**Guided pneumatic cylinder, 40 mm stroke**

**Who needs it and why**
- Builders of small assembly and packing machines push, lift, clamp and stop small workpieces.
- They want one compact air cylinder that also guides the tool, so no separate slide is needed.

**Performance**
- Stroke 40 mm, tolerance 0/+1.5 mm.
- At 6 bar, at least 80 N push and 60 N pull at the tool face, after friction.
- Carries 20 N sideways at the tool face, fully extended, with no more than 0.2 mm drift each way.
- Tool turns about the stroke axis no more than 0.1° each way, unloaded.
- Runs at 50 to 500 mm/s with a 0.5 kg tool, without metal striking metal at the ends.

**Duty and environment**
- Supply up to 10 bar; proof pressure 15 bar.
- Dry, unoiled air; no re-greasing in normal service.
- Indoors, 0 to 50 °C, inside a guarded machine.

**Size**
- Within 75 × 35 × 95 mm retracted; no more than 600 g.

**Must fit**
- M5 air fittings (ISO 16030), piped from the front or from one side.
- Our 4 mm round magnetic-field switches, adjustable along the stroke.
- Machine brackets with four holes on 24 × 44 mm, 44 along the stroke: M4 cap screws from the front or M5 screws from behind.
- Alternatively, rear mounting: four M5 on 56 × 22 mm and two 3 mm dowels 24 mm apart. The bracket may cover the rear face.
- Tools with four M5 screws on 52 × 16 mm.

**Volume and supply**
- 5,000 a year.
- We have a general machine shop with grinding, sheet-metal work and assembly. Suppliers cover castings, forgings, profiles, plastic and rubber moulding, plating and standard pneumatic parts.

**Design reasoning**

## What the brief decides

Worst cases are 15 bar proof, the full push at 10 bar, and 20 N sideways on the tool face at full stroke. Heights below are measured from the rear face.

**1. Bore: 16 mm.**
- A 16 mm piston has 201 mm², so 6 bar gives 121 N push. With an 8 mm rod the ring area is 151 mm², which gives 90 N pull.
- I allow a quarter for friction and back-pressure, leaving about 90 N and 68 N.
- A 12 mm bore gives only 68 N before friction.
- A 20 mm bore breaks into the mounting holes: 24 mm pitch less two 2.15 mm radii leaves 19.7 mm.

## Keeping the tool straight

**2. Two guide rods beside the bore.**
- Flats on the piston rod could stop rotation, but 0.055 mm of play at 4 mm radius allows 0.4° each way.
- Two rods 46 mm apart turn 0.0275/23 rad, or 0.07°.
- They lie across the width. Stacked through the thickness, the bore and two 12 mm bush seats need 40 mm before any walls, against 35 mm allowed.

**3. Two short bushes per rod, 10 mm apart.**
- Each rod runs in two 10 × 12 × 10 oil-filled bronze bushes that span 30 mm. Bores sized to 10 H7 and rods chromed to 9.96 mm leave 0.040 to 0.055 mm of play.
- At full stroke the tool face is 53.5 mm above the bushes. Drift is 0.0275 + 0.055 × 53.5/30 = 0.126 mm, plus about 0.01 mm of bending.
- Bushes set end to end would drift 0.18 mm and leave little for wear. The gap between them holds grease.
- The outer bush carries 10 × 78.5/20 = 39 N, or 0.39 MPa. At 0.5 m/s that is 0.2 MPa·m/s, against about 1.8 for sintered bronze, so plain bushes suffice.

**4. One steel plate, with rods that find their own centres.**
- The plate is 62 × 25 × 9.5 mm. The thickness is a 4 mm screw counterbore, 3.5 mm under the head and a 2 mm rod seat.
- The seats are 0.23 to 0.24 mm larger than the rods, so the guide rods centre in their bushes, and the piston rod in its seals, before the screws are tightened.
- The piston rod clears its cover by 0.065 mm a side, more than the guides' 0.0275 mm, so side load stays off the cover.

## Fitting 40 mm of stroke into a short body

**5. Snap rings hold both covers.** Each ring and its margin take 2.5 mm of length. The body adds up as:

| Item | mm |
|---|---|
| Two rings and margins | 5.0 |
| Head cover | 4.9 |
| Head cushion, proud | 1.1 |
| Piston and magnet holder | 14.0 |
| Rod cushion | 2.5 |
| Stroke | 40.0 |
| Rod cover | 5.5 |
| **Body** | **73.0** |

At 15 bar the head cover pushes out with 1.5 × 227 mm² = 340 N. On the groove's 29 mm² that is about 12 MPa, slightly more because the ring has a gap.

**6. Rubber at both ends.**
- Both cushions are 90 Shore A NBR. At 10 bar the head cushion carries 151 N on 73 mm² (2.1 MPa) and the rod cushion 201 N on 77 mm² (2.6 MPa).
- A slot across each lets air onto the covered face, so the piston starts from rest.

## Getting air past the guides and switches

**7. Straight drillings, plugged.**
- The ports are at 18 and 62 mm, in front of one guide bore. A 2 mm cross drilling from each side port passes in front of that guide bore.
- A slanted drilling then enters the main bore, passing beside the switch slot. It starts square to the flank of a shallow vee in the profile, so the drill does not wander.
- The lower passage also needs a riser, because its port is at 18 mm and its chamber opens at 8.5 mm.
- Three pressed balls close the drilling mouths. Sunk M5 plugs shut the side ports.

**8. Seals never cross a hole.** The bore is opened to 17 mm at both ends until past the air drillings. The piston seal, 16.8 mm free, enters without touching them and then works only in the 16 mm length.

**9. Vents for the guide bores.** The rods pump air behind them. Two small front holes vent it, but rear mounting screws block those, so two slots in the rear face also lead out.

**10. Position sensing.** A ring magnet rides on the piston. The body, piston, rod and magnet holder are aluminium or austenitic stainless, so they do not draw the field away from the switches. Two round slots in each broad face take the switches.

## How the pieces are made

- **Body:** 6063-T6 extrusion. 5,000 bodies use about 380 m a year, which justifies a die for the slots, vees and three bores. It is sawn, machined, honed and hard anodised. Main bore and bush seats are cut in one set-up to keep them parallel.
- **Tool plate:** S235 bright flat bar, milled on both faces and nickel plated. The bar's sides stay as drawn.
- **Guide rods:** C45, turned at the ends, ground, hard chromed and polished.
- **Piston rod:** 303 stainless, turned, milled and ground.
- **Piston and rod cover:** turned 6061-T6, anodised. **Head cover:** turned free-cutting steel, zinc plated. **Magnet holder:** turned 303.
- **Cushions:** compression moulded.
- **Bought:** bushes, seals, O-rings, snap rings, magnet, balls, plugs and screws.

## Order of assembly

1. Press three balls and four bushes into the body. Size the bushes in line and pack the chambers with grease.
2. Fit cushion and O-ring to the head cover. Insert it from the rear and fit its snap ring.
3. Put magnet holder, gasket and cushion on the piston rod. Glue the magnet to the piston, screw the rod in with locking compound and fit the piston seal.
4. Grease the bore and insert the piston.
5. Fit the seals to the rod cover, ease it over the rod and fit its snap ring.
6. Screw the guide rods loosely to the plate and slide them right in. Tighten to 4 N m against a key from the rear.
7. Start the centre screw, so that the piston rod follows the plate. Pull the plate out and tighten the screw to 2 N m, holding the rod by its flats.
8. Fit the side-port plugs with sealant. Check travel and leakage.
9. Pack the cylinder with two headed M5 plugs, their washers and the instruction sheet.

## Check against the brief

| Target | Verdict |
|---|---|
| Stroke 40, 0/+1.5 mm | To be tested: 40.0 nominal; cushion squeeze adds to it, length tolerances may take from it. Their sum must be worked out before release, and the body lengthened if the stroke can fall below 40 |
| 80 N push, 60 N pull | To be tested: about 90 and 68 N estimated |
| 20 N side load, 0.2 mm drift | Met when new: about 0.14 mm; rod bending 10 N × 58.5 mm / 95.8 mm³ = 6 MPa, where C45 yields above 300 MPa |
| Rotation 0.1° | Met when new: 0.07° |
| 50 to 500 mm/s, 0.5 kg tool | To be tested: 0.73 kg moving at 0.5 m/s is 0.09 J; the head cushion should take about 0.15 J at 6 bar. Not met at 10 bar: 60 N more pull over the 1.1 mm squeeze leaves about 0.08 J, so the cushion must stand further out and the body grow to suit |
| 10 bar supply, 15 bar proof | Bore and rings met by calculation: the bore's thinnest wall, 1.35 mm beside an upper mounting hole, sees about 9 MPa and the ring groove 12 MPa, against a yield of at least 160 MPa. Pressed balls, plugs and seals to be tested at 15 bar |
| No re-greasing, dry air | To be tested for life; drift and rotation stay within their limits up to 0.08 mm of guide play |
| 0 to 50 °C | Guides met: 30 K of warming takes 46 × 30 × 11×10⁻⁶ = 0.015 mm of the 0.040 mm play; seals to be tested |
| 75 × 35 × 95 mm | Met: 64 × 30 × 86 mm |
| 600 g | Met: 515 g |
| Fittings, brackets, tools | Met as drawn: M5 ports; 24 × 44, 56 × 22 and 52 × 16 mm patterns; dowels 24 mm apart. The two headed plugs for side piping must still be added to the parts list |
| Switches | 4.4 mm slots fit; switching point to be tested |

Trade-offs, some still open:
- Nothing locks the slide. Without air, a vertical load can sink to the stop. For vertical work, the machine's piping must therefore have a pilot-operated check valve, screwed into the port whose chamber bears the load, with a hand release for the air it traps. The instruction sheet must demand both, and the buyer has yet to agree to them. How long the valve holds against seal leakage has to be tested before release for such work.
- The 3.5 mm gap under the plate can pinch, so the machine's guard must cover it.
- Tool screws that pass through the plate can strike the body, so the sheet must limit their reach to 9.5 mm.
- The rear dowel holes leave only 1 mm to the snap-ring groove.
- For side piping, the sunk plug comes out and the face port needs a headed plug with a washer, from the box.
- A new rod seal means taking off the plate.

design.py (build123d, millimetres) builds the pieces and their assembly, and ends with product, the parts list, where each made piece names the folder of its shop programs. Its other words: bodies: what moves as one, the first standing still; joins: how the copies of a body hold; joints: a tree, each at 0 in the pose drawn; holds_by: the pair that keeps a setting, or hand, or load; flexible: thin and springy; stops: copies that meet at the end of a range; order: each copy with the way it comes from, and how far; show: about six seconds of the product at work; stands: false if it is held, hung or bolted down; mounted: what a wall, door or bench holds; carries: the load of its use; yearly: how many are made in a year; spec: the ratings, loads, sizes and flows of such a product; fills: oil, gas, sand, potting or vacuum in a vessel, not drawn.

FILE: design.py
"""Compact guided air cylinder, double acting, 16 bore x 40 stroke, with slide bushes."""
from math import cos, radians, sin, sqrt, tan

from build123d import *


BORE, STROKE = 16, 40
M5, M5_CORE, M5_PITCH, M5_SINK = 5, 4.2, 0.8, 5.6
M6, M6_CORE, M6_PITCH, M6_SINK = 6, 5, 1, 6.4   # piston thread
DRILL_POINT = 140
EDGE = 0.3                                      # usual chamfer
LEAD_IN = 30                                    # cones that seals enter

# Body section
BODY_W, BODY_T, BODY_L, BODY_R = 64, 30, 33 + STROKE, 0.8
VEE_W, VEE_ANGLE, VEE_R = 7, 20, 1.5
VEE_DEPTH = VEE_W / 2 * tan(radians(VEE_ANGLE))
SLOT_PITCH, SLOT_Y, SLOT_D, SLOT_MOUTH, SLOT_R = 8, 12.2, 4.4, 3.7, 0.4   # for 4 mm round switches
GUIDE_PITCH = 46
GUIDE_BORE = 11                                 # clear of the rods below the bushes

# Body: cover seats; grooves to DIN 472
SEAT_D, SEAT_DEPTH = 18, 3.3
STEP_D, STEP_DEPTH = 17, (12.5, 10)             # plate end, rear; wider than the piston seal until past the air drillings
RING_D, RING_T, RING_GROOVE, RING_MARGIN = 19, 1, 1.1, 1.5

# Body: mounting
MOUNT_X, MOUNT_Z = 12, (BODY_L - 5, BODY_L - 5 - 44)
MOUNT_D, MOUNT_CBORE, MOUNT_CBORE_DEPTH, MOUNT_SINK = 4.3, 8, 4.5, 8.8   # for ISO 4762 M4
MOUNT_THREAD = 10                               # M5 from the back face
REAR_GRID, REAR_THREAD, REAR_DRILL = (56, 22), 12, 13.5      # M5 in the rear face
DOWEL_D, DOWEL_DEPTH, DOWEL_DRILL = 3, 6, 7     # H7 for ISO 2338 pins
VENT_X, VENT_Z, VENT_D = 26.3, 4, 2
VENT_DEPTH = 13                                 # across the rear threads into the guide bores
BREATHER = (3, 1)                               # slots that vent the guide bores when rear screws fill the vents

# Body: air. Each chamber has a face port and a side port. The side port is shut by a sunk plug; for side piping that
# comes out, and an ordinary headed M5 blanking plug seals the face port on its washer, as a fitting does.
PORT_X, PORT_Y, PORT_Z = -GUIDE_PITCH / 2, -9.5, (BODY_L - 11, 18)   # M5 x 0.8 ports, ISO 16030
PORT_THREAD, TAP_LEAD = 4.5, 2 * M5_PITCH       # full thread, and the bottoming tap's run-out
PORT_TAP = PORT_THREAD + TAP_LEAD               # a side port's thread ends short of its face port
PORT_DRILL = PORT_TAP + 1.5 * M5_PITCH          # flat floor, clear of the bush seat
PLUG_L, PLUG_KEY, PLUG_KEY_DEPTH, PLUG_TIP = 4, 2.5, 1.6, 0.6   # ISO 4026
PLUG_SUNK = PORT_THREAD + M5_PITCH / 2 + PLUG_TIP - PLUG_L      # home, half a turn into the run-out
AIR_D, SLANT_DEPTH = 2, 12.5
BALL_X, BALL_Z, BALL_D = -10.2, (PORT_Z[0], 8.5), 2.5
BALL_SEAT, BALL_SEAT_DEPTH = 2.45, 2.1
BALL_Y = -BODY_T / 2 + VEE_DEPTH - (BALL_X + MOUNT_X) * tan(radians(VEE_ANGLE))
BALL_SUNK = BALL_SEAT_DEPTH - sqrt(BALL_D**2 - AIR_D**2) / 2
SLANT = Vector(sin(radians(VEE_ANGLE)), cos(radians(VEE_ANGLE)), 0)   # square to the vee's flank
RISER_X = BALL_X + (PORT_Y - BALL_Y) * tan(radians(VEE_ANGLE))
CROSS_DEPTH, RISER_DEPTH = BODY_W / 2 + RISER_X + 0.3, PORT_Z[1] + 0.5

# Tool plate and its DIN 7984 screws
PLATE_W, PLATE_T, PLATE_H, PLATE_GAP, PLATE_CORNER = 62, 25, 9.5, 3.5, 0.4
TOOL_GRID = (52, 16)
SCREW_HEAD, SCREW_HEAD_H, SCREW_KEY = 8.5, 3.5, 3
SCREW_CBORE, SCREW_CBORE_DEPTH = 9.5, 4
SCREW_L, SCREW_HOLE, KEY_DEPTH = 12, 5.5, 2.7
ROD_SEAT_D, GUIDE_SEAT_D, ROD_SEAT_DEPTH = 8.2, 10.2, 2   # loose, so each rod finds its own centre
ROD_THREAD, ROD_DRILL = 11, 13.5                # M5 in all three rods

# Guides
GUIDE_D, GUIDE_PLAY, GUIDE_L, ROD_CHAMFER = 10, 0.08, STROKE + 37, 0.5   # 9.96 once chromed
GUIDE_KEY, GUIDE_KEY_DEPTH, GUIDE_KEY_DRILL = 4.05, 4, 6   # socket in the free end, for a 4 mm key
# The bushes are drawn as sold, F7 inside and r7 outside. Pressed into H7 on a sizing mandrel, their bore closes
# to 10 H7, which leaves the rods 0.04 to 0.055 of play.
BUSH_D, BUSH_GRIP, BUSH_CLOSES, BUSH_L, BUSH_SUNK = 12, 0.03, 0.02, 10, 0.5
BUSH_GAP = 10                                   # grease chamber between the two bushes of a rod
BUSH_SEAT_DEPTH = BUSH_SUNK + 2 * BUSH_L + BUSH_GAP

# Covers
COVER_PLAY, FLANGE_D, FLANGE_T, HEAD_COVER_H, ROD_COVER_H = 0.1, SEAT_D - 0.2, 0.8, 4.9, 5.5
ORING_ID, ORING_CORD, ORING_ROOT, ORING_GROOVE, ORING_AT = 14.5, 1.5, 14.6, 2, 2.2
CUP_D, CUP_H, CUP_GROOVE, CUP_AT = 11, 2.4, 2.8, 1.2   # rod seal
COVER_BORE = 8.1                                # clear of the piston rod, which the plate guides
PAD_D, PAD_H, PAD_HOLE, PAD_SUNK, PAD_BEAD_D, PAD_BEAD_H = 12, 3.1, 3, 2, 12.8, 1   # head cushion

# Piston and rod
ROD_D, ROD_PLAY, ROD_FLATS, ROD_FLATS_L = 8, 0.03, 7, 7   # f8 for the rod seal
TAPER_L, TAPER_ANGLE = 1.5, 15                  # opens the rod seal's lip
PILOT_D, PILOT_L, PILOT_PLAY = 6.3, 3, 0.03     # centres the piston on the rod
RELIEF_D, RELIEF_W, GASKET_ID, GASKET_CORD = 4.7, 1.5, 4.5, 1   # the thread relief holds the piston gasket
PISTON_H, PISTON_PLAY, NOSE_D, NOSE_H = 12.5, 0.2, 13, 1.5
SEAL_ROOT, SEAL_GROOVE, SEAL_AT, SEAL_W, SEAL_SECTION = 11, 2.4, 4.5, 1.9, 2.9
MAGNET_D, MAGNET_ID, MAGNET_H, MAGNET_PLAY = 15.5, 9, 2.5, 0.15
HOLDER_T, HOLDER_HOLE = 1.5, PILOT_D + 0.1
STUD_L, RELIEF_AT = HOLDER_T + PISTON_H, HOLDER_T + PILOT_L
CUSHION_D, CUSHION_H, CUSHION_GRIP, CUSHION_BEVEL = 14, 2.5, 0.5, 0.3
CUSHION_FOOT_D, CUSHION_FOOT_H = 15, 1.3        # steadies the rod cushion on the holder
CUSHION_SLOT = (1, 0.5)                         # lets air onto the face that a cushion covers

# Heights, retracted
COVER_Z = RING_MARGIN + RING_T
PAD_Z = COVER_Z + HEAD_COVER_H - PAD_SUNK
PISTON_Z = PAD_Z + PAD_H
HOLDER_Z = PISTON_Z + PISTON_H
SHOULDER_Z = HOLDER_Z + HOLDER_T
PLATE_Z = BODY_L + PLATE_GAP
ROD_TOP = PLATE_Z + ROD_SEAT_DEPTH
ROD_L = ROD_TOP - SHOULDER_Z
GUIDE_X = (-GUIDE_PITCH / 2, GUIDE_PITCH / 2)

UP = (Align.CENTER, Align.CENTER, Align.MIN)
DOWN = (Align.CENTER, Align.CENTER, Align.MAX)


def point_length(d):
    return d / 2 / tan(radians(DRILL_POINT / 2))


def lead(wide, narrow):
    """The length of a lead-in between two diameters."""
    return (wide - narrow) / 2 / tan(radians(LEAD_IN))


def turned(profile):
    """A solid of revolution about z from (diameter, z) corners."""
    with BuildPart() as solid:
        with BuildSketch(Plane.XZ):
            Polygon(*[(d / 2, z) for d, z in profile], align=None)
        revolve(axis=Axis.Z)
    return solid.part


def drilling(d, depth):
    """A blind hole from z = 0 down, with the drill's point."""
    return turned([(0, 0), (d, 0), (d, -depth), (0, -depth - point_length(d))])


def tapping(thread, depth, point=point_length(M5_CORE)):
    """A countersunk M5 hole from z = 0 down."""
    return turned([(0, 0), (M5_SINK, 0), (M5, (M5 - M5_SINK) / 2), (M5, -thread), (M5_CORE, -thread),
                   (M5_CORE, -depth), (0, -depth - point)])


def cover_seat(step):
    """From z = 0 down: ring groove, a cone that leads the O-ring in and stops the cover, a cone for the piston seal."""
    groove_end, end = RING_MARGIN + RING_GROOVE, step + lead(STEP_D, BORE)
    return turned([(0, 0), (SEAT_D + 2 * EDGE, 0), (SEAT_D, -EDGE), (SEAT_D, -RING_MARGIN),
                   (RING_D, -RING_MARGIN), (RING_D, -groove_end), (SEAT_D, -groove_end), (SEAT_D, -SEAT_DEPTH),
                   (STEP_D, -SEAT_DEPTH - lead(SEAT_D, STEP_D)), (STEP_D, -step), (BORE, -end), (0, -end)])


def ball_drilling(depth):
    """An air drilling with a reamed seat for its ball plug."""
    return turned([(0, 0), (BALL_SEAT, 0), (BALL_SEAT, -BALL_SEAT_DEPTH), (AIR_D, -BALL_SEAT_DEPTH),
                   (AIR_D, -depth), (0, -depth - point_length(AIR_D))])


def mouths(points, outward):
    """Places for holes that open toward `outward`."""
    return Locations(*[Plane(point, z_dir=outward).location for point in points])


def grid(size):
    return [(i * size[0] / 2, j * size[1] / 2) for i, j in ((-1, -1), (1, -1), (1, 1), (-1, 1))]


def body_outline():
    """The outside of the extruded section."""
    with BuildSketch() as section:
        RectangleRounded(BODY_W, BODY_T, BODY_R)
        with Locations((-MOUNT_X, -BODY_T / 2), (MOUNT_X, -BODY_T / 2)):
            Polygon((-VEE_W / 2, 0), (VEE_W / 2, 0), (0, VEE_DEPTH), align=None, mode=Mode.SUBTRACT)
        fillet([v for v in section.vertices() if abs(abs(v.X) - MOUNT_X) < VEE_W], VEE_R)
        with GridLocations(SLOT_PITCH, 2 * SLOT_Y, 2, 2):
            Circle(SLOT_D / 2, mode=Mode.SUBTRACT)
        with GridLocations(SLOT_PITCH, BODY_T, 2, 2):
            Rectangle(SLOT_MOUTH, BODY_T - 2 * SLOT_Y, mode=Mode.SUBTRACT)
        fillet([v for v in section.vertices() if abs(v.X) < SLOT_PITCH and abs(v.Y) > SLOT_Y + SLOT_R], SLOT_R)
    return section.sketch


def make_body():
    front, back, side = -BODY_T / 2, BODY_T / 2, -BODY_W / 2
    mounts = [(x, z) for x in (-MOUNT_X, MOUNT_X) for z in MOUNT_Z]
    port = tapping(PORT_TAP, PORT_DRILL, point=0)
    bush_seat = turned([(0, 0), (BUSH_D + 2 * EDGE, 0), (BUSH_D, -EDGE), (BUSH_D, -BUSH_SEAT_DEPTH),
                        (0, -BUSH_SEAT_DEPTH)])
    with BuildPart() as body:
        with BuildSketch():
            add(body_outline())
            Circle(BORE / 2, mode=Mode.SUBTRACT)
            with GridLocations(GUIDE_PITCH, 0, 2, 1):
                Circle(GUIDE_BORE / 2, mode=Mode.SUBTRACT)
        extrude(amount=BODY_L)
        # The outer edges of both ends are broken
        with BuildPart(mode=Mode.INTERSECT) as envelope:
            with BuildSketch():
                RectangleRounded(BODY_W, BODY_T, BODY_R)
            extrude(amount=BODY_L)
            chamfer(envelope.edges().filter_by(Plane.XY), EDGE)
        # Seats for covers and bushes
        for end, step in zip((Pos(0, 0, BODY_L), Rot(180, 0, 0)), STEP_DEPTH):
            add(end * cover_seat(step), mode=Mode.SUBTRACT)
        with Locations([(x, 0, BODY_L) for x in GUIDE_X]):
            add(bush_seat, mode=Mode.SUBTRACT)
        # Mounting: through the body, into its back, into its rear face
        with mouths([(x, front, z) for x, z in mounts], (0, -1, 0)):
            CounterBoreHole(MOUNT_D / 2, MOUNT_CBORE / 2, MOUNT_CBORE_DEPTH, BODY_T)
            CounterSinkHole(MOUNT_D / 2, MOUNT_SINK / 2, BODY_T, 90)
        with mouths([(x, back, z) for x, z in mounts], (0, 1, 0)):
            CounterSinkHole(M5 / 2, M5_SINK / 2, MOUNT_THREAD, 90)
        with mouths([(x, y, 0) for x, y in grid(REAR_GRID)], (0, 0, -1)):
            add(tapping(REAR_THREAD, REAR_DRILL), mode=Mode.SUBTRACT)
        with mouths([(-MOUNT_X, 0, 0), (MOUNT_X, 0, 0)], (0, 0, -1)):
            add(drilling(DOWEL_D, DOWEL_DRILL), mode=Mode.SUBTRACT)
        # Ports, and the drillings that lead from them round the guide bore
        with mouths([(PORT_X, front, z) for z in PORT_Z], (0, -1, 0)):
            add(port, mode=Mode.SUBTRACT)
        with mouths([(side, PORT_Y, z) for z in PORT_Z], (-1, 0, 0)):
            add(port, mode=Mode.SUBTRACT)
            add(drilling(AIR_D, CROSS_DEPTH), mode=Mode.SUBTRACT)
        with mouths([(RISER_X, PORT_Y, 0)], (0, 0, -1)):
            add(ball_drilling(RISER_DEPTH), mode=Mode.SUBTRACT)
        with mouths([(BALL_X, BALL_Y, z) for z in BALL_Z], -SLANT):
            add(ball_drilling(SLANT_DEPTH), mode=Mode.SUBTRACT)
        # Vents of the guide bores
        with mouths([(-VENT_X, front, VENT_Z), (VENT_X, front, VENT_Z)], (0, -1, 0)):
            add(drilling(VENT_D, VENT_DEPTH), mode=Mode.SUBTRACT)
        with Locations([(x, back / 2, 0) for x in GUIDE_X]):
            Box(BREATHER[0], back, BREATHER[1], align=UP, mode=Mode.SUBTRACT)
    return body.part


def make_tool_plate():
    with BuildPart() as plate:
        with BuildSketch() as outline:
            Rectangle(PLATE_W, PLATE_T)
            chamfer(outline.vertices(), PLATE_CORNER)
        extrude(amount=PLATE_H)
        with Locations((0, 0, PLATE_H)):
            with GridLocations(GUIDE_PITCH / 2, 0, 3, 1):
                CounterBoreHole(SCREW_HOLE / 2, SCREW_CBORE / 2, SCREW_CBORE_DEPTH)
            chamfer(plate.faces().sort_by(Axis.Z)[-1].edges() + plate.faces().sort_by(Axis.Z)[0].outer_wire().edges(), EDGE)
            with Locations(grid(TOOL_GRID)):
                CounterSinkHole(M5 / 2, M5_SINK / 2, counter_sink_angle=90)
        # Rod seats
        with GridLocations(GUIDE_PITCH, 0, 2, 1):
            Cylinder(GUIDE_SEAT_D / 2, ROD_SEAT_DEPTH, align=UP, mode=Mode.SUBTRACT)
        Cylinder(ROD_SEAT_D / 2, ROD_SEAT_DEPTH, align=UP, mode=Mode.SUBTRACT)
    return plate.part


def make_guide_rod():
    with BuildPart() as rod:
        Cylinder((GUIDE_D - GUIDE_PLAY) / 2, GUIDE_L, align=DOWN)
        chamfer(rod.edges().filter_by(GeomType.CIRCLE), ROD_CHAMFER)
        add(tapping(ROD_THREAD, ROD_DRILL), mode=Mode.SUBTRACT)
        # A key, put in from the body's rear, holds the rod while its screw is turned
        with mouths([(0, 0, -GUIDE_L)], (0, 0, -1)):
            add(drilling(M5_CORE, GUIDE_KEY_DRILL), mode=Mode.SUBTRACT)
        with BuildSketch(Plane.XY.offset(-GUIDE_L)):
            RegularPolygon(GUIDE_KEY / 2, 6, major_radius=False)
        extrude(amount=GUIDE_KEY_DEPTH, mode=Mode.SUBTRACT)
    return rod.part


def make_piston_rod():
    """The origin is at the shoulder."""
    d, pilot = ROD_D - ROD_PLAY, PILOT_D - PILOT_PLAY
    with BuildPart() as rod:
        add(turned([(0, 0), (d, 0), (d, ROD_L - TAPER_L), (d - 2 * TAPER_L * tan(radians(TAPER_ANGLE)), ROD_L), (0, ROD_L)]))
        # Pilot for holder and piston, relief, M6 stud, which ends level with the piston's nose
        add(turned([(0, 0), (pilot, 0), (pilot, -RELIEF_AT), (RELIEF_D, -RELIEF_AT),
                    (RELIEF_D, -RELIEF_AT - RELIEF_W), (M6, -RELIEF_AT - RELIEF_W),
                    (M6, (M6 - RELIEF_D) / 2 - STUD_L), (RELIEF_D, -STUD_L), (0, -STUD_L)]))
        with Locations((0, 0, ROD_L)):
            add(tapping(ROD_THREAD, ROD_DRILL), mode=Mode.SUBTRACT)
        # Spanner flats; they run out at 45 degrees, so that the seal's lip slides over them
        with BuildSketch(Plane.YZ.offset(-ROD_D / 2)):
            flat, foot = ROD_FLATS / 2, ROD_L - ROD_FLATS_L
            Polygon((flat, ROD_L), (flat, foot), (flat + 1, foot - 1), (flat + 1, ROD_L), align=None)
            mirror(about=Plane.YZ)
        extrude(amount=ROD_D, dir=(1, 0, 0), mode=Mode.SUBTRACT)
    return rod.part


def groove(root, outside, start, width):
    return turned([(root, start), (outside, start), (outside, start + width), (root, start + width)])


def make_piston():
    d, land = BORE - PISTON_PLAY, PISTON_H - MAGNET_H - MAGNET_PLAY
    with BuildPart() as piston:
        with Locations((0, 0, NOSE_H)):
            Cylinder(d / 2, land - NOSE_H, align=UP)
        chamfer(piston.edges().filter_by(GeomType.CIRCLE), EDGE)
        Cylinder(NOSE_D / 2, NOSE_H, align=UP)   # leaves the air drilling open at the end of the stroke
        Cylinder((MAGNET_ID - MAGNET_PLAY) / 2, PISTON_H, align=UP)
        add(groove(SEAL_ROOT, BORE, SEAL_AT, SEAL_GROOVE), mode=Mode.SUBTRACT)
        with Locations(Rot(180, 0, 0)):
            CounterSinkHole(M6 / 2, M6_SINK / 2, counter_sink_angle=90)
        # Bore for the rod's pilot and the gasket
        with Locations((0, 0, PISTON_H)):
            CounterSinkHole(PILOT_D / 2, PILOT_D / 2 + EDGE, PILOT_L + RELIEF_W, 2 * LEAD_IN)
    return piston.part


def make_magnet_holder():
    with BuildPart() as holder:
        Cylinder(MAGNET_D / 2, HOLDER_T, align=UP)
        Hole(HOLDER_HOLE / 2)
    return holder.part


def cover_blank(height):
    """Coned flange, spigot and O-ring groove; z = 0 is the outer face."""
    spigot = STEP_D - COVER_PLAY
    with BuildPart() as cover:
        add(turned([(0, 0), (FLANGE_D, 0), (FLANGE_D, FLANGE_T), (spigot, FLANGE_T + lead(FLANGE_D, spigot)),
                    (spigot, height), (0, height)]))
        chamfer(cover.edges().sort_by(Axis.Z)[-1], EDGE)
        add(groove(ORING_ROOT, STEP_D, ORING_AT, ORING_GROOVE), mode=Mode.SUBTRACT)
    return cover.part


def make_rod_cover():
    with BuildPart() as cover:
        add(cover_blank(ROD_COVER_H))
        with Locations((0, 0, ROD_COVER_H)):
            CounterSinkHole(COVER_BORE / 2, COVER_BORE / 2 + EDGE, counter_sink_angle=90)
        with Locations((0, 0, CUP_AT)):
            Cylinder(CUP_D / 2, CUP_GROOVE, align=UP, mode=Mode.SUBTRACT)
    return cover.part


def make_head_cover():
    with BuildPart() as cover:
        add(cover_blank(HEAD_COVER_H))
        with Locations((0, 0, HEAD_COVER_H - PAD_SUNK)):   # undercut recess for the cushion
            Cylinder(PAD_D / 2, PAD_SUNK, align=UP, mode=Mode.SUBTRACT)
            Cylinder(PAD_BEAD_D / 2, PAD_BEAD_H, align=UP, mode=Mode.SUBTRACT)
    return cover.part


def make_head_cushion():
    with BuildPart() as pad:
        Cylinder(PAD_D / 2, PAD_H, align=UP)
        chamfer(pad.edges().sort_by(Axis.Z)[-1], CUSHION_BEVEL)
        Cylinder(PAD_BEAD_D / 2, PAD_BEAD_H, align=UP)
        chamfer(pad.edges().sort_by(Axis.Z)[0], (PAD_BEAD_D - PAD_D) / 2)
        Hole(PAD_HOLE / 2)
        with Locations((0, 0, PAD_H)):
            Box(PAD_BEAD_D, *CUSHION_SLOT, align=DOWN, mode=Mode.SUBTRACT)
    return pad.part


def make_rod_cushion():
    with BuildPart() as cushion:
        Cylinder(CUSHION_D / 2, CUSHION_H, align=UP)
        chamfer(cushion.edges().sort_by(Axis.Z)[-1], CUSHION_BEVEL)
        Cylinder(CUSHION_FOOT_D / 2, CUSHION_FOOT_H, align=UP)
        Hole((ROD_D - CUSHION_GRIP) / 2)
        with Locations((0, 0, CUSHION_H)):
            Box(BORE, *CUSHION_SLOT, align=DOWN, mode=Mode.SUBTRACT)
    return cushion.part


# Bought parts; seals are drawn at their free size

def make_screw():
    with BuildPart() as screw:
        Cylinder(SCREW_HEAD / 2, SCREW_HEAD_H, align=UP)
        fillet(screw.edges().sort_by(Axis.Z)[-1], EDGE)
        Cylinder(M5 / 2, SCREW_L, align=DOWN)
        chamfer(screw.edges().sort_by(Axis.Z)[0], (M5 - M5_CORE) / 2)
        with BuildSketch(Plane.XY.offset(SCREW_HEAD_H)):
            RegularPolygon(SCREW_KEY / 2, 6, major_radius=False)
        extrude(amount=-KEY_DEPTH, mode=Mode.SUBTRACT)
    return screw.part


def make_port_plug():
    with BuildPart() as plug:
        Cylinder(M5 / 2, PLUG_L, align=DOWN)
        chamfer(plug.edges().sort_by(Axis.Z)[0], PLUG_TIP)
        with BuildSketch():
            RegularPolygon(PLUG_KEY / 2, 6, major_radius=False)
        extrude(amount=-PLUG_KEY_DEPTH, mode=Mode.SUBTRACT)
    return plug.part


def make_bush():
    with BuildPart() as bush:
        Cylinder((BUSH_D + BUSH_GRIP) / 2, BUSH_L, align=UP)
        chamfer(bush.edges().filter_by(GeomType.CIRCLE), EDGE)
        Hole((GUIDE_D + BUSH_CLOSES) / 2)
    return bush.part


def make_snap_ring():
    back, offset, lug, eye, eye_angle = 2.2, 0.5, 3.8, 2, 25   # DIN 472
    with BuildPart() as ring:
        with BuildSketch():
            Circle(RING_D / 2)
            with Locations((offset, 0)):
                Circle(RING_D / 2 - back + offset, mode=Mode.SUBTRACT)
            eyes = PolarLocations(RING_D / 2 - lug / 2 - EDGE, 2, -eye_angle, 4 * eye_angle).locations
            with Locations(eyes):
                Circle(lug / 2)
                Circle(eye / 2, mode=Mode.SUBTRACT)
            with Locations((RING_D / 2, 0)):
                Rectangle(RING_D / 2, lug, mode=Mode.SUBTRACT)
        extrude(amount=RING_T)
    return ring.part


def make_magnet():
    with BuildPart() as magnet:
        Cylinder(MAGNET_D / 2, MAGNET_H, align=DOWN)
        Hole(MAGNET_ID / 2)
    return magnet.part


def make_piston_seal():
    with BuildPart() as seal:
        with BuildSketch(Plane.XZ):
            with Locations(((SEAL_ROOT + SEAL_SECTION) / 2, 0)):
                SlotOverall(SEAL_SECTION, SEAL_W)
        revolve(axis=Axis.Z)
    return seal.part


def make_rod_seal():
    """U-cup: heel on z = 0, lips toward +z."""
    heel, flare, lip, middle = 0.2, 0.35, 0.8, (ROD_D + CUP_D) / 2
    return turned([(ROD_D + heel, 0), (CUP_D - heel, 0), (CUP_D + flare, CUP_H - flare), (CUP_D - lip, CUP_H),
                   (middle, CUP_H / 2), (ROD_D + lip, CUP_H), (ROD_D - flare, CUP_H - flare)])


def make_oring():
    return Torus((ORING_ID + ORING_CORD) / 2, ORING_CORD / 2)


def make_piston_gasket():
    return Torus((GASKET_ID + GASKET_CORD) / 2, GASKET_CORD / 2)


def make_ball():
    return Sphere(BALL_D / 2)


if __name__ == "__main__":
    head_end = Location((0, 0, COVER_Z))
    rod_end = Location((0, 0, BODY_L - COVER_Z), (180, 0, 0))
    oring_seat = Location((0, 0, ORING_AT + ORING_GROOVE / 2))
    screw_z = PLATE_Z + PLATE_H - SCREW_CBORE_DEPTH
    balls = [Vector(BALL_X, BALL_Y, z) + SLANT * BALL_SUNK for z in BALL_Z] + [Vector(RISER_X, PORT_Y, BALL_SUNK)]
    bushes = [(x, 0, BODY_L - BUSH_SEAT_DEPTH + row * (BUSH_L + BUSH_GAP)) for row in (0, 1) for x in GUIDE_X]
    assembly = Compound(children=[
        Location((0, 0, 0)) * make_body(),  # Body-1
        *[Location(place) * make_ball() for place in balls],  # Ball plug
        *[Location(place) * make_bush() for place in bushes],  # Slide bush
        *[Location((PLUG_SUNK - BODY_W / 2, PORT_Y, z), (0, -90, 0)) * make_port_plug() for z in PORT_Z],  # Port plug
        head_end * make_head_cover(),  # Head cover-1
        Location((0, 0, PAD_Z)) * make_head_cushion(),  # Head cushion-1
        rod_end * make_rod_cover(),  # Rod cover-1
        rod_end * Location((0, 0, CUP_AT)) * make_rod_seal(),  # Rod seal-1
        *[end * oring_seat * make_oring() for end in (head_end, rod_end)],  # Cover O-ring
        *[end * Location((0, 0, -RING_T)) * make_snap_ring() for end in (head_end, rod_end)],  # Snap ring
        Location((0, 0, PISTON_Z)) * make_piston(),  # Piston-1
        Location((0, 0, PISTON_Z + SEAL_AT + SEAL_GROOVE / 2)) * make_piston_seal(),  # Piston seal-1
        Location((0, 0, SHOULDER_Z - RELIEF_AT - RELIEF_W / 2)) * make_piston_gasket(),  # Piston gasket-1
        Location((0, 0, HOLDER_Z - MAGNET_PLAY)) * make_magnet(),  # Magnet ring-1
        Location((0, 0, HOLDER_Z)) * make_magnet_holder(),  # Magnet holder-1
        Location((0, 0, SHOULDER_Z)) * make_rod_cushion(),  # Rod cushion-1
        Location((0, 0, SHOULDER_Z)) * make_piston_rod(),  # Piston rod-1
        Location((0, 0, PLATE_Z)) * make_tool_plate(),  # Tool plate-1
        *[Location((x, 0, ROD_TOP)) * make_guide_rod() for x in GUIDE_X],  # Guide rod
        *[Location((x, 0, screw_z)) * make_screw() for x in (*GUIDE_X, 0)],  # Plate screw
    ])


def put(*copies, way=(0, 0, 1), travel=BODY_L + 20):
    return {"put": list(copies), "from": list(way), "travel": travel}


def thread(male, d, pitch, start, end):
    return [{"male": male, "d": d, "pitch": pitch, "from": [0, 0, start], "to": [0, 0, end]}]


BELOW = (0, 0, -1)
FACE_PORTS = [[PORT_X, 1 - BODY_T / 2, z] for z in PORT_Z]

product = {
    "name": "Compact guided air cylinder 16 x 40",
    "yearly": 5000,
    "pieces": {
        "Body": {"folder": "body", "material": "aluminium 6063-T6", "finish": "anodised aluminium"},
        "Tool plate": {"folder": "tool_plate", "material": "mild steel S235", "finish": "nickel"},
        "Guide rod": {"folder": "guide_rod", "material": "steel C45", "finish": "chrome"},
        "Piston rod": {"folder": "piston_rod", "material": "stainless steel 303", "finish": "stainless steel",
                       "threads": thread(True, M6, M6_PITCH, -RELIEF_AT - RELIEF_W, -STUD_L)},
        "Piston": {"folder": "piston", "material": "aluminium 6061-T6", "finish": "anodised aluminium",
                   "threads": thread(False, M6, M6_PITCH, 0, PISTON_H - PILOT_L - RELIEF_W)},
        "Magnet holder": {"folder": "magnet_holder", "material": "stainless steel 303", "finish": "stainless steel"},
        "Rod cover": {"folder": "rod_cover", "material": "aluminium 6061-T6", "finish": "anodised aluminium"},
        "Head cover": {"folder": "head_cover", "material": "free-cutting steel 11SMnPb30", "finish": "zinc steel"},
        # Both cushions are 90 Shore A
        "Head cushion": {"folder": "head_cushion", "material": "rubber NBR", "finish": "black rubber"},
        "Rod cushion": {"folder": "rod_cushion", "material": "rubber NBR", "finish": "black rubber"},
        "Plate screw": {"bought": "DIN 7984 M5x12 low-head socket screw 010.9", "material": "alloy steel 42CrMo4",
                        "finish": "nickel", "threads": thread(True, M5, M5_PITCH, 0, -SCREW_L)},
        "Slide bush": {"bought": f"oil-filled sintered bronze bush {GUIDE_D}x{BUSH_D}x{BUSH_L}, bore H7 as fitted",
                       "material": "sintered bronze", "finish": "bronze"},
        "Snap ring": {"bought": "DIN 472 circlip 18x1", "material": "spring steel", "finish": "blackened steel",
                      "flexible": True},
        # Resin-bonded NdFeB under an epoxy coat
        "Magnet ring": {"bought": "bonded ring magnet 15.5x9x2.5, axial", "material": "magnet NdFeB",
                        "finish": "dark grey paint"},
        "Piston seal": {"bought": "pneumatic piston seal 16x11x1.9 NBR", "material": "rubber NBR", "finish": "black rubber"},
        "Rod seal": {"bought": "U-cup rod seal 8x11x2.4 NBR", "material": "rubber NBR", "finish": "black rubber"},
        "Cover O-ring": {"bought": f"ORING {ORING_ID}x{ORING_CORD}", "material": "rubber NBR"},
        "Piston gasket": {"bought": f"ORING {GASKET_ID}x{GASKET_CORD}", "material": "rubber NBR"},
        # The usual plug has a head and a PET washer; this one lies sunk in sealant and leaves the side face clear
        "Port plug": {"bought": f"ISO4026 M5x{PLUG_L}", "material": "stainless steel 304", "finish": "stainless steel"},
        "Ball plug": {"bought": f"BALL {BALL_D}", "material": "stainless steel 304", "finish": "stainless steel"},
    },
    "bodies": {
        "body": ["Body-1"],
        "slide": ["Tool plate-1", "Guide rod-1", "Guide rod-2", "Plate screw-1", "Plate screw-2", "Plate screw-3",
                  "Piston rod-1", "Piston-1", "Piston seal-1", "Piston gasket-1", "Magnet ring-1", "Magnet holder-1",
                  "Rod cushion-1"],
    },
    "joins": [
        *[[f"Ball plug-{n}", "Body-1", "press"] for n in (1, 2, 3)],
        *[[f"Slide bush-{n}", "Body-1", "press"] for n in (1, 2, 3, 4)],
        *[[f"Snap ring-{n}", "Body-1", "snap"] for n in (1, 2)],
        ["Head cushion-1", "Head cover-1", "snap"],
        ["Rod cushion-1", "Piston rod-1", "press"],
        ["Magnet ring-1", "Piston-1", "glue"],
        ["Piston-1", "Piston rod-1", "glue"],
        *[[f"Plate screw-{n}", rod, "glue"] for n, rod in enumerate(("Guide rod-1", "Guide rod-2", "Piston rod-1"), 1)],
        *[[f"Port plug-{n}", "Body-1", "glue"] for n in (1, 2)],
    ],
    # Grade 2 lithium grease, for life: on all seals, the bore and the rods, and in the chambers between the bushes
    "fills": [{"in": "Body-1", "of": "lithium grease", "litres": 0.001}],
    # Air pressure moves and holds the slide; vented, the seals' friction holds its own weight, but not a load
    "joints": [{"name": "stroke", "type": "slide", "on": "body", "moves": "slide", "at": [0, 0, BODY_L],
                "axis": [0, 0, 1], "range": [0, STROKE], "holds_by": "load"}],
    "stops": [{"joint": "stroke", "at": 0, "between": ["Piston-1", "Head cushion-1"]},
              {"joint": "stroke", "at": STROKE, "between": ["Rod cushion-1", "Rod cover-1"]}],
    "order": [
        {"put": ["Body-1"]},
        put("Ball plug-1", "Ball plug-2", way=-SLANT, travel=10),
        put("Ball plug-3", way=BELOW, travel=10),
        put("Slide bush-1", "Slide bush-2"),   # on the sizing mandrel, down to the seat's floor
        put("Slide bush-3", "Slide bush-4"),   # the mandrel sizes both in line; gauge them, then pack the chambers
        {"group": "head end", "steps": [{"put": ["Head cover-1"]}, put("Head cushion-1", travel=10),
                                        put("Cover O-ring-1", travel=10)]},
        put("@head end", way=BELOW, travel=20),
        put("Snap ring-1", way=BELOW, travel=10),
        {"group": "rod", "steps": [{"put": ["Piston rod-1"]}, put("Magnet holder-1", way=BELOW, travel=20),
                                   put("Piston gasket-1", way=BELOW, travel=20), put("Rod cushion-1")]},
        {"group": "piston", "steps": [{"put": ["Piston-1"]}, put("Magnet ring-1", travel=10),
                                      put("@rod", travel=20),   # 2 N m, the piston's lands in a collet
                                      put("Piston seal-1", way=BELOW, travel=10)]},
        put("@piston"),   # seals, bore and rods are greased
        {"group": "rod end", "steps": [{"put": ["Rod cover-1"]}, put("Rod seal-1", travel=10),
                                       put("Cover O-ring-2", way=BELOW, travel=10)]},
        put("@rod end", travel=25),
        put("Snap ring-2", travel=20),
        {"group": "guide", "steps": [{"put": ["Tool plate-1"]}, put("Guide rod-1", "Guide rod-2", way=BELOW, travel=10),
                                     put("Plate screw-1", "Plate screw-2", travel=20)]},
        put("@guide"),   # the two screws stay loose until the slide is right in, then take 4 N m against a key in each rod
        put("Plate screw-3", travel=20),   # 2 N m, extended, with a spanner on the rod's flats
        put("Port plug-1", "Port plug-2", way=(-1, 0, 0), travel=10),   # home, 0.5 N m
    ],
    "show": [{"move": {"stroke": end}, "seconds": 1.5} for end in (STROKE, 0, STROKE, 0)],
    "stands": False,
    "mounted": ["Body-1"],
    "carries": [{"on": ["Tool plate-1"], "newtons": 27, "way": [0, 1, 0]}],
    "spec": {
        "size": [BODY_W, BODY_T, PLATE_Z + PLATE_H],
        "grams": 515,
        # At 6 bar; three quarters of the piston's push is usable
        "work": [{"drive": "stroke", "by": "fluid", "out": "stroke", "travel": STROKE, "newtons": 90, "rated": 121}],
        # Proof pressure, and the full push at 10 bar
        "loads": [{"in": "Body-1", "bar": 15}, {"on": "Tool plate-1", "newtons": 201, "way": [0, 0, -1]}],
        "flows": [{"of": "air", "bar": 10, "in": FACE_PORTS[0], "out": [0, -6, BODY_L / 2], "bore": 1.5},
                  {"of": "air", "bar": 10, "in": FACE_PORTS[1], "out": [0, -7, PISTON_Z], "bore": 1.5}],
        "mates": [*[["Body-1", "M5", [PORT_X, -BODY_T / 2, z], [0, -1, 0]] for z in PORT_Z],
                  *[["Body-1", "M5", [-BODY_W / 2, PORT_Y, z], [-1, 0, 0]] for z in PORT_Z],
                  ["Tool plate-1", "M5"], ["Tool plate-1", f"holes {TOOL_GRID[0]}x{TOOL_GRID[1]}"]],
    },
}
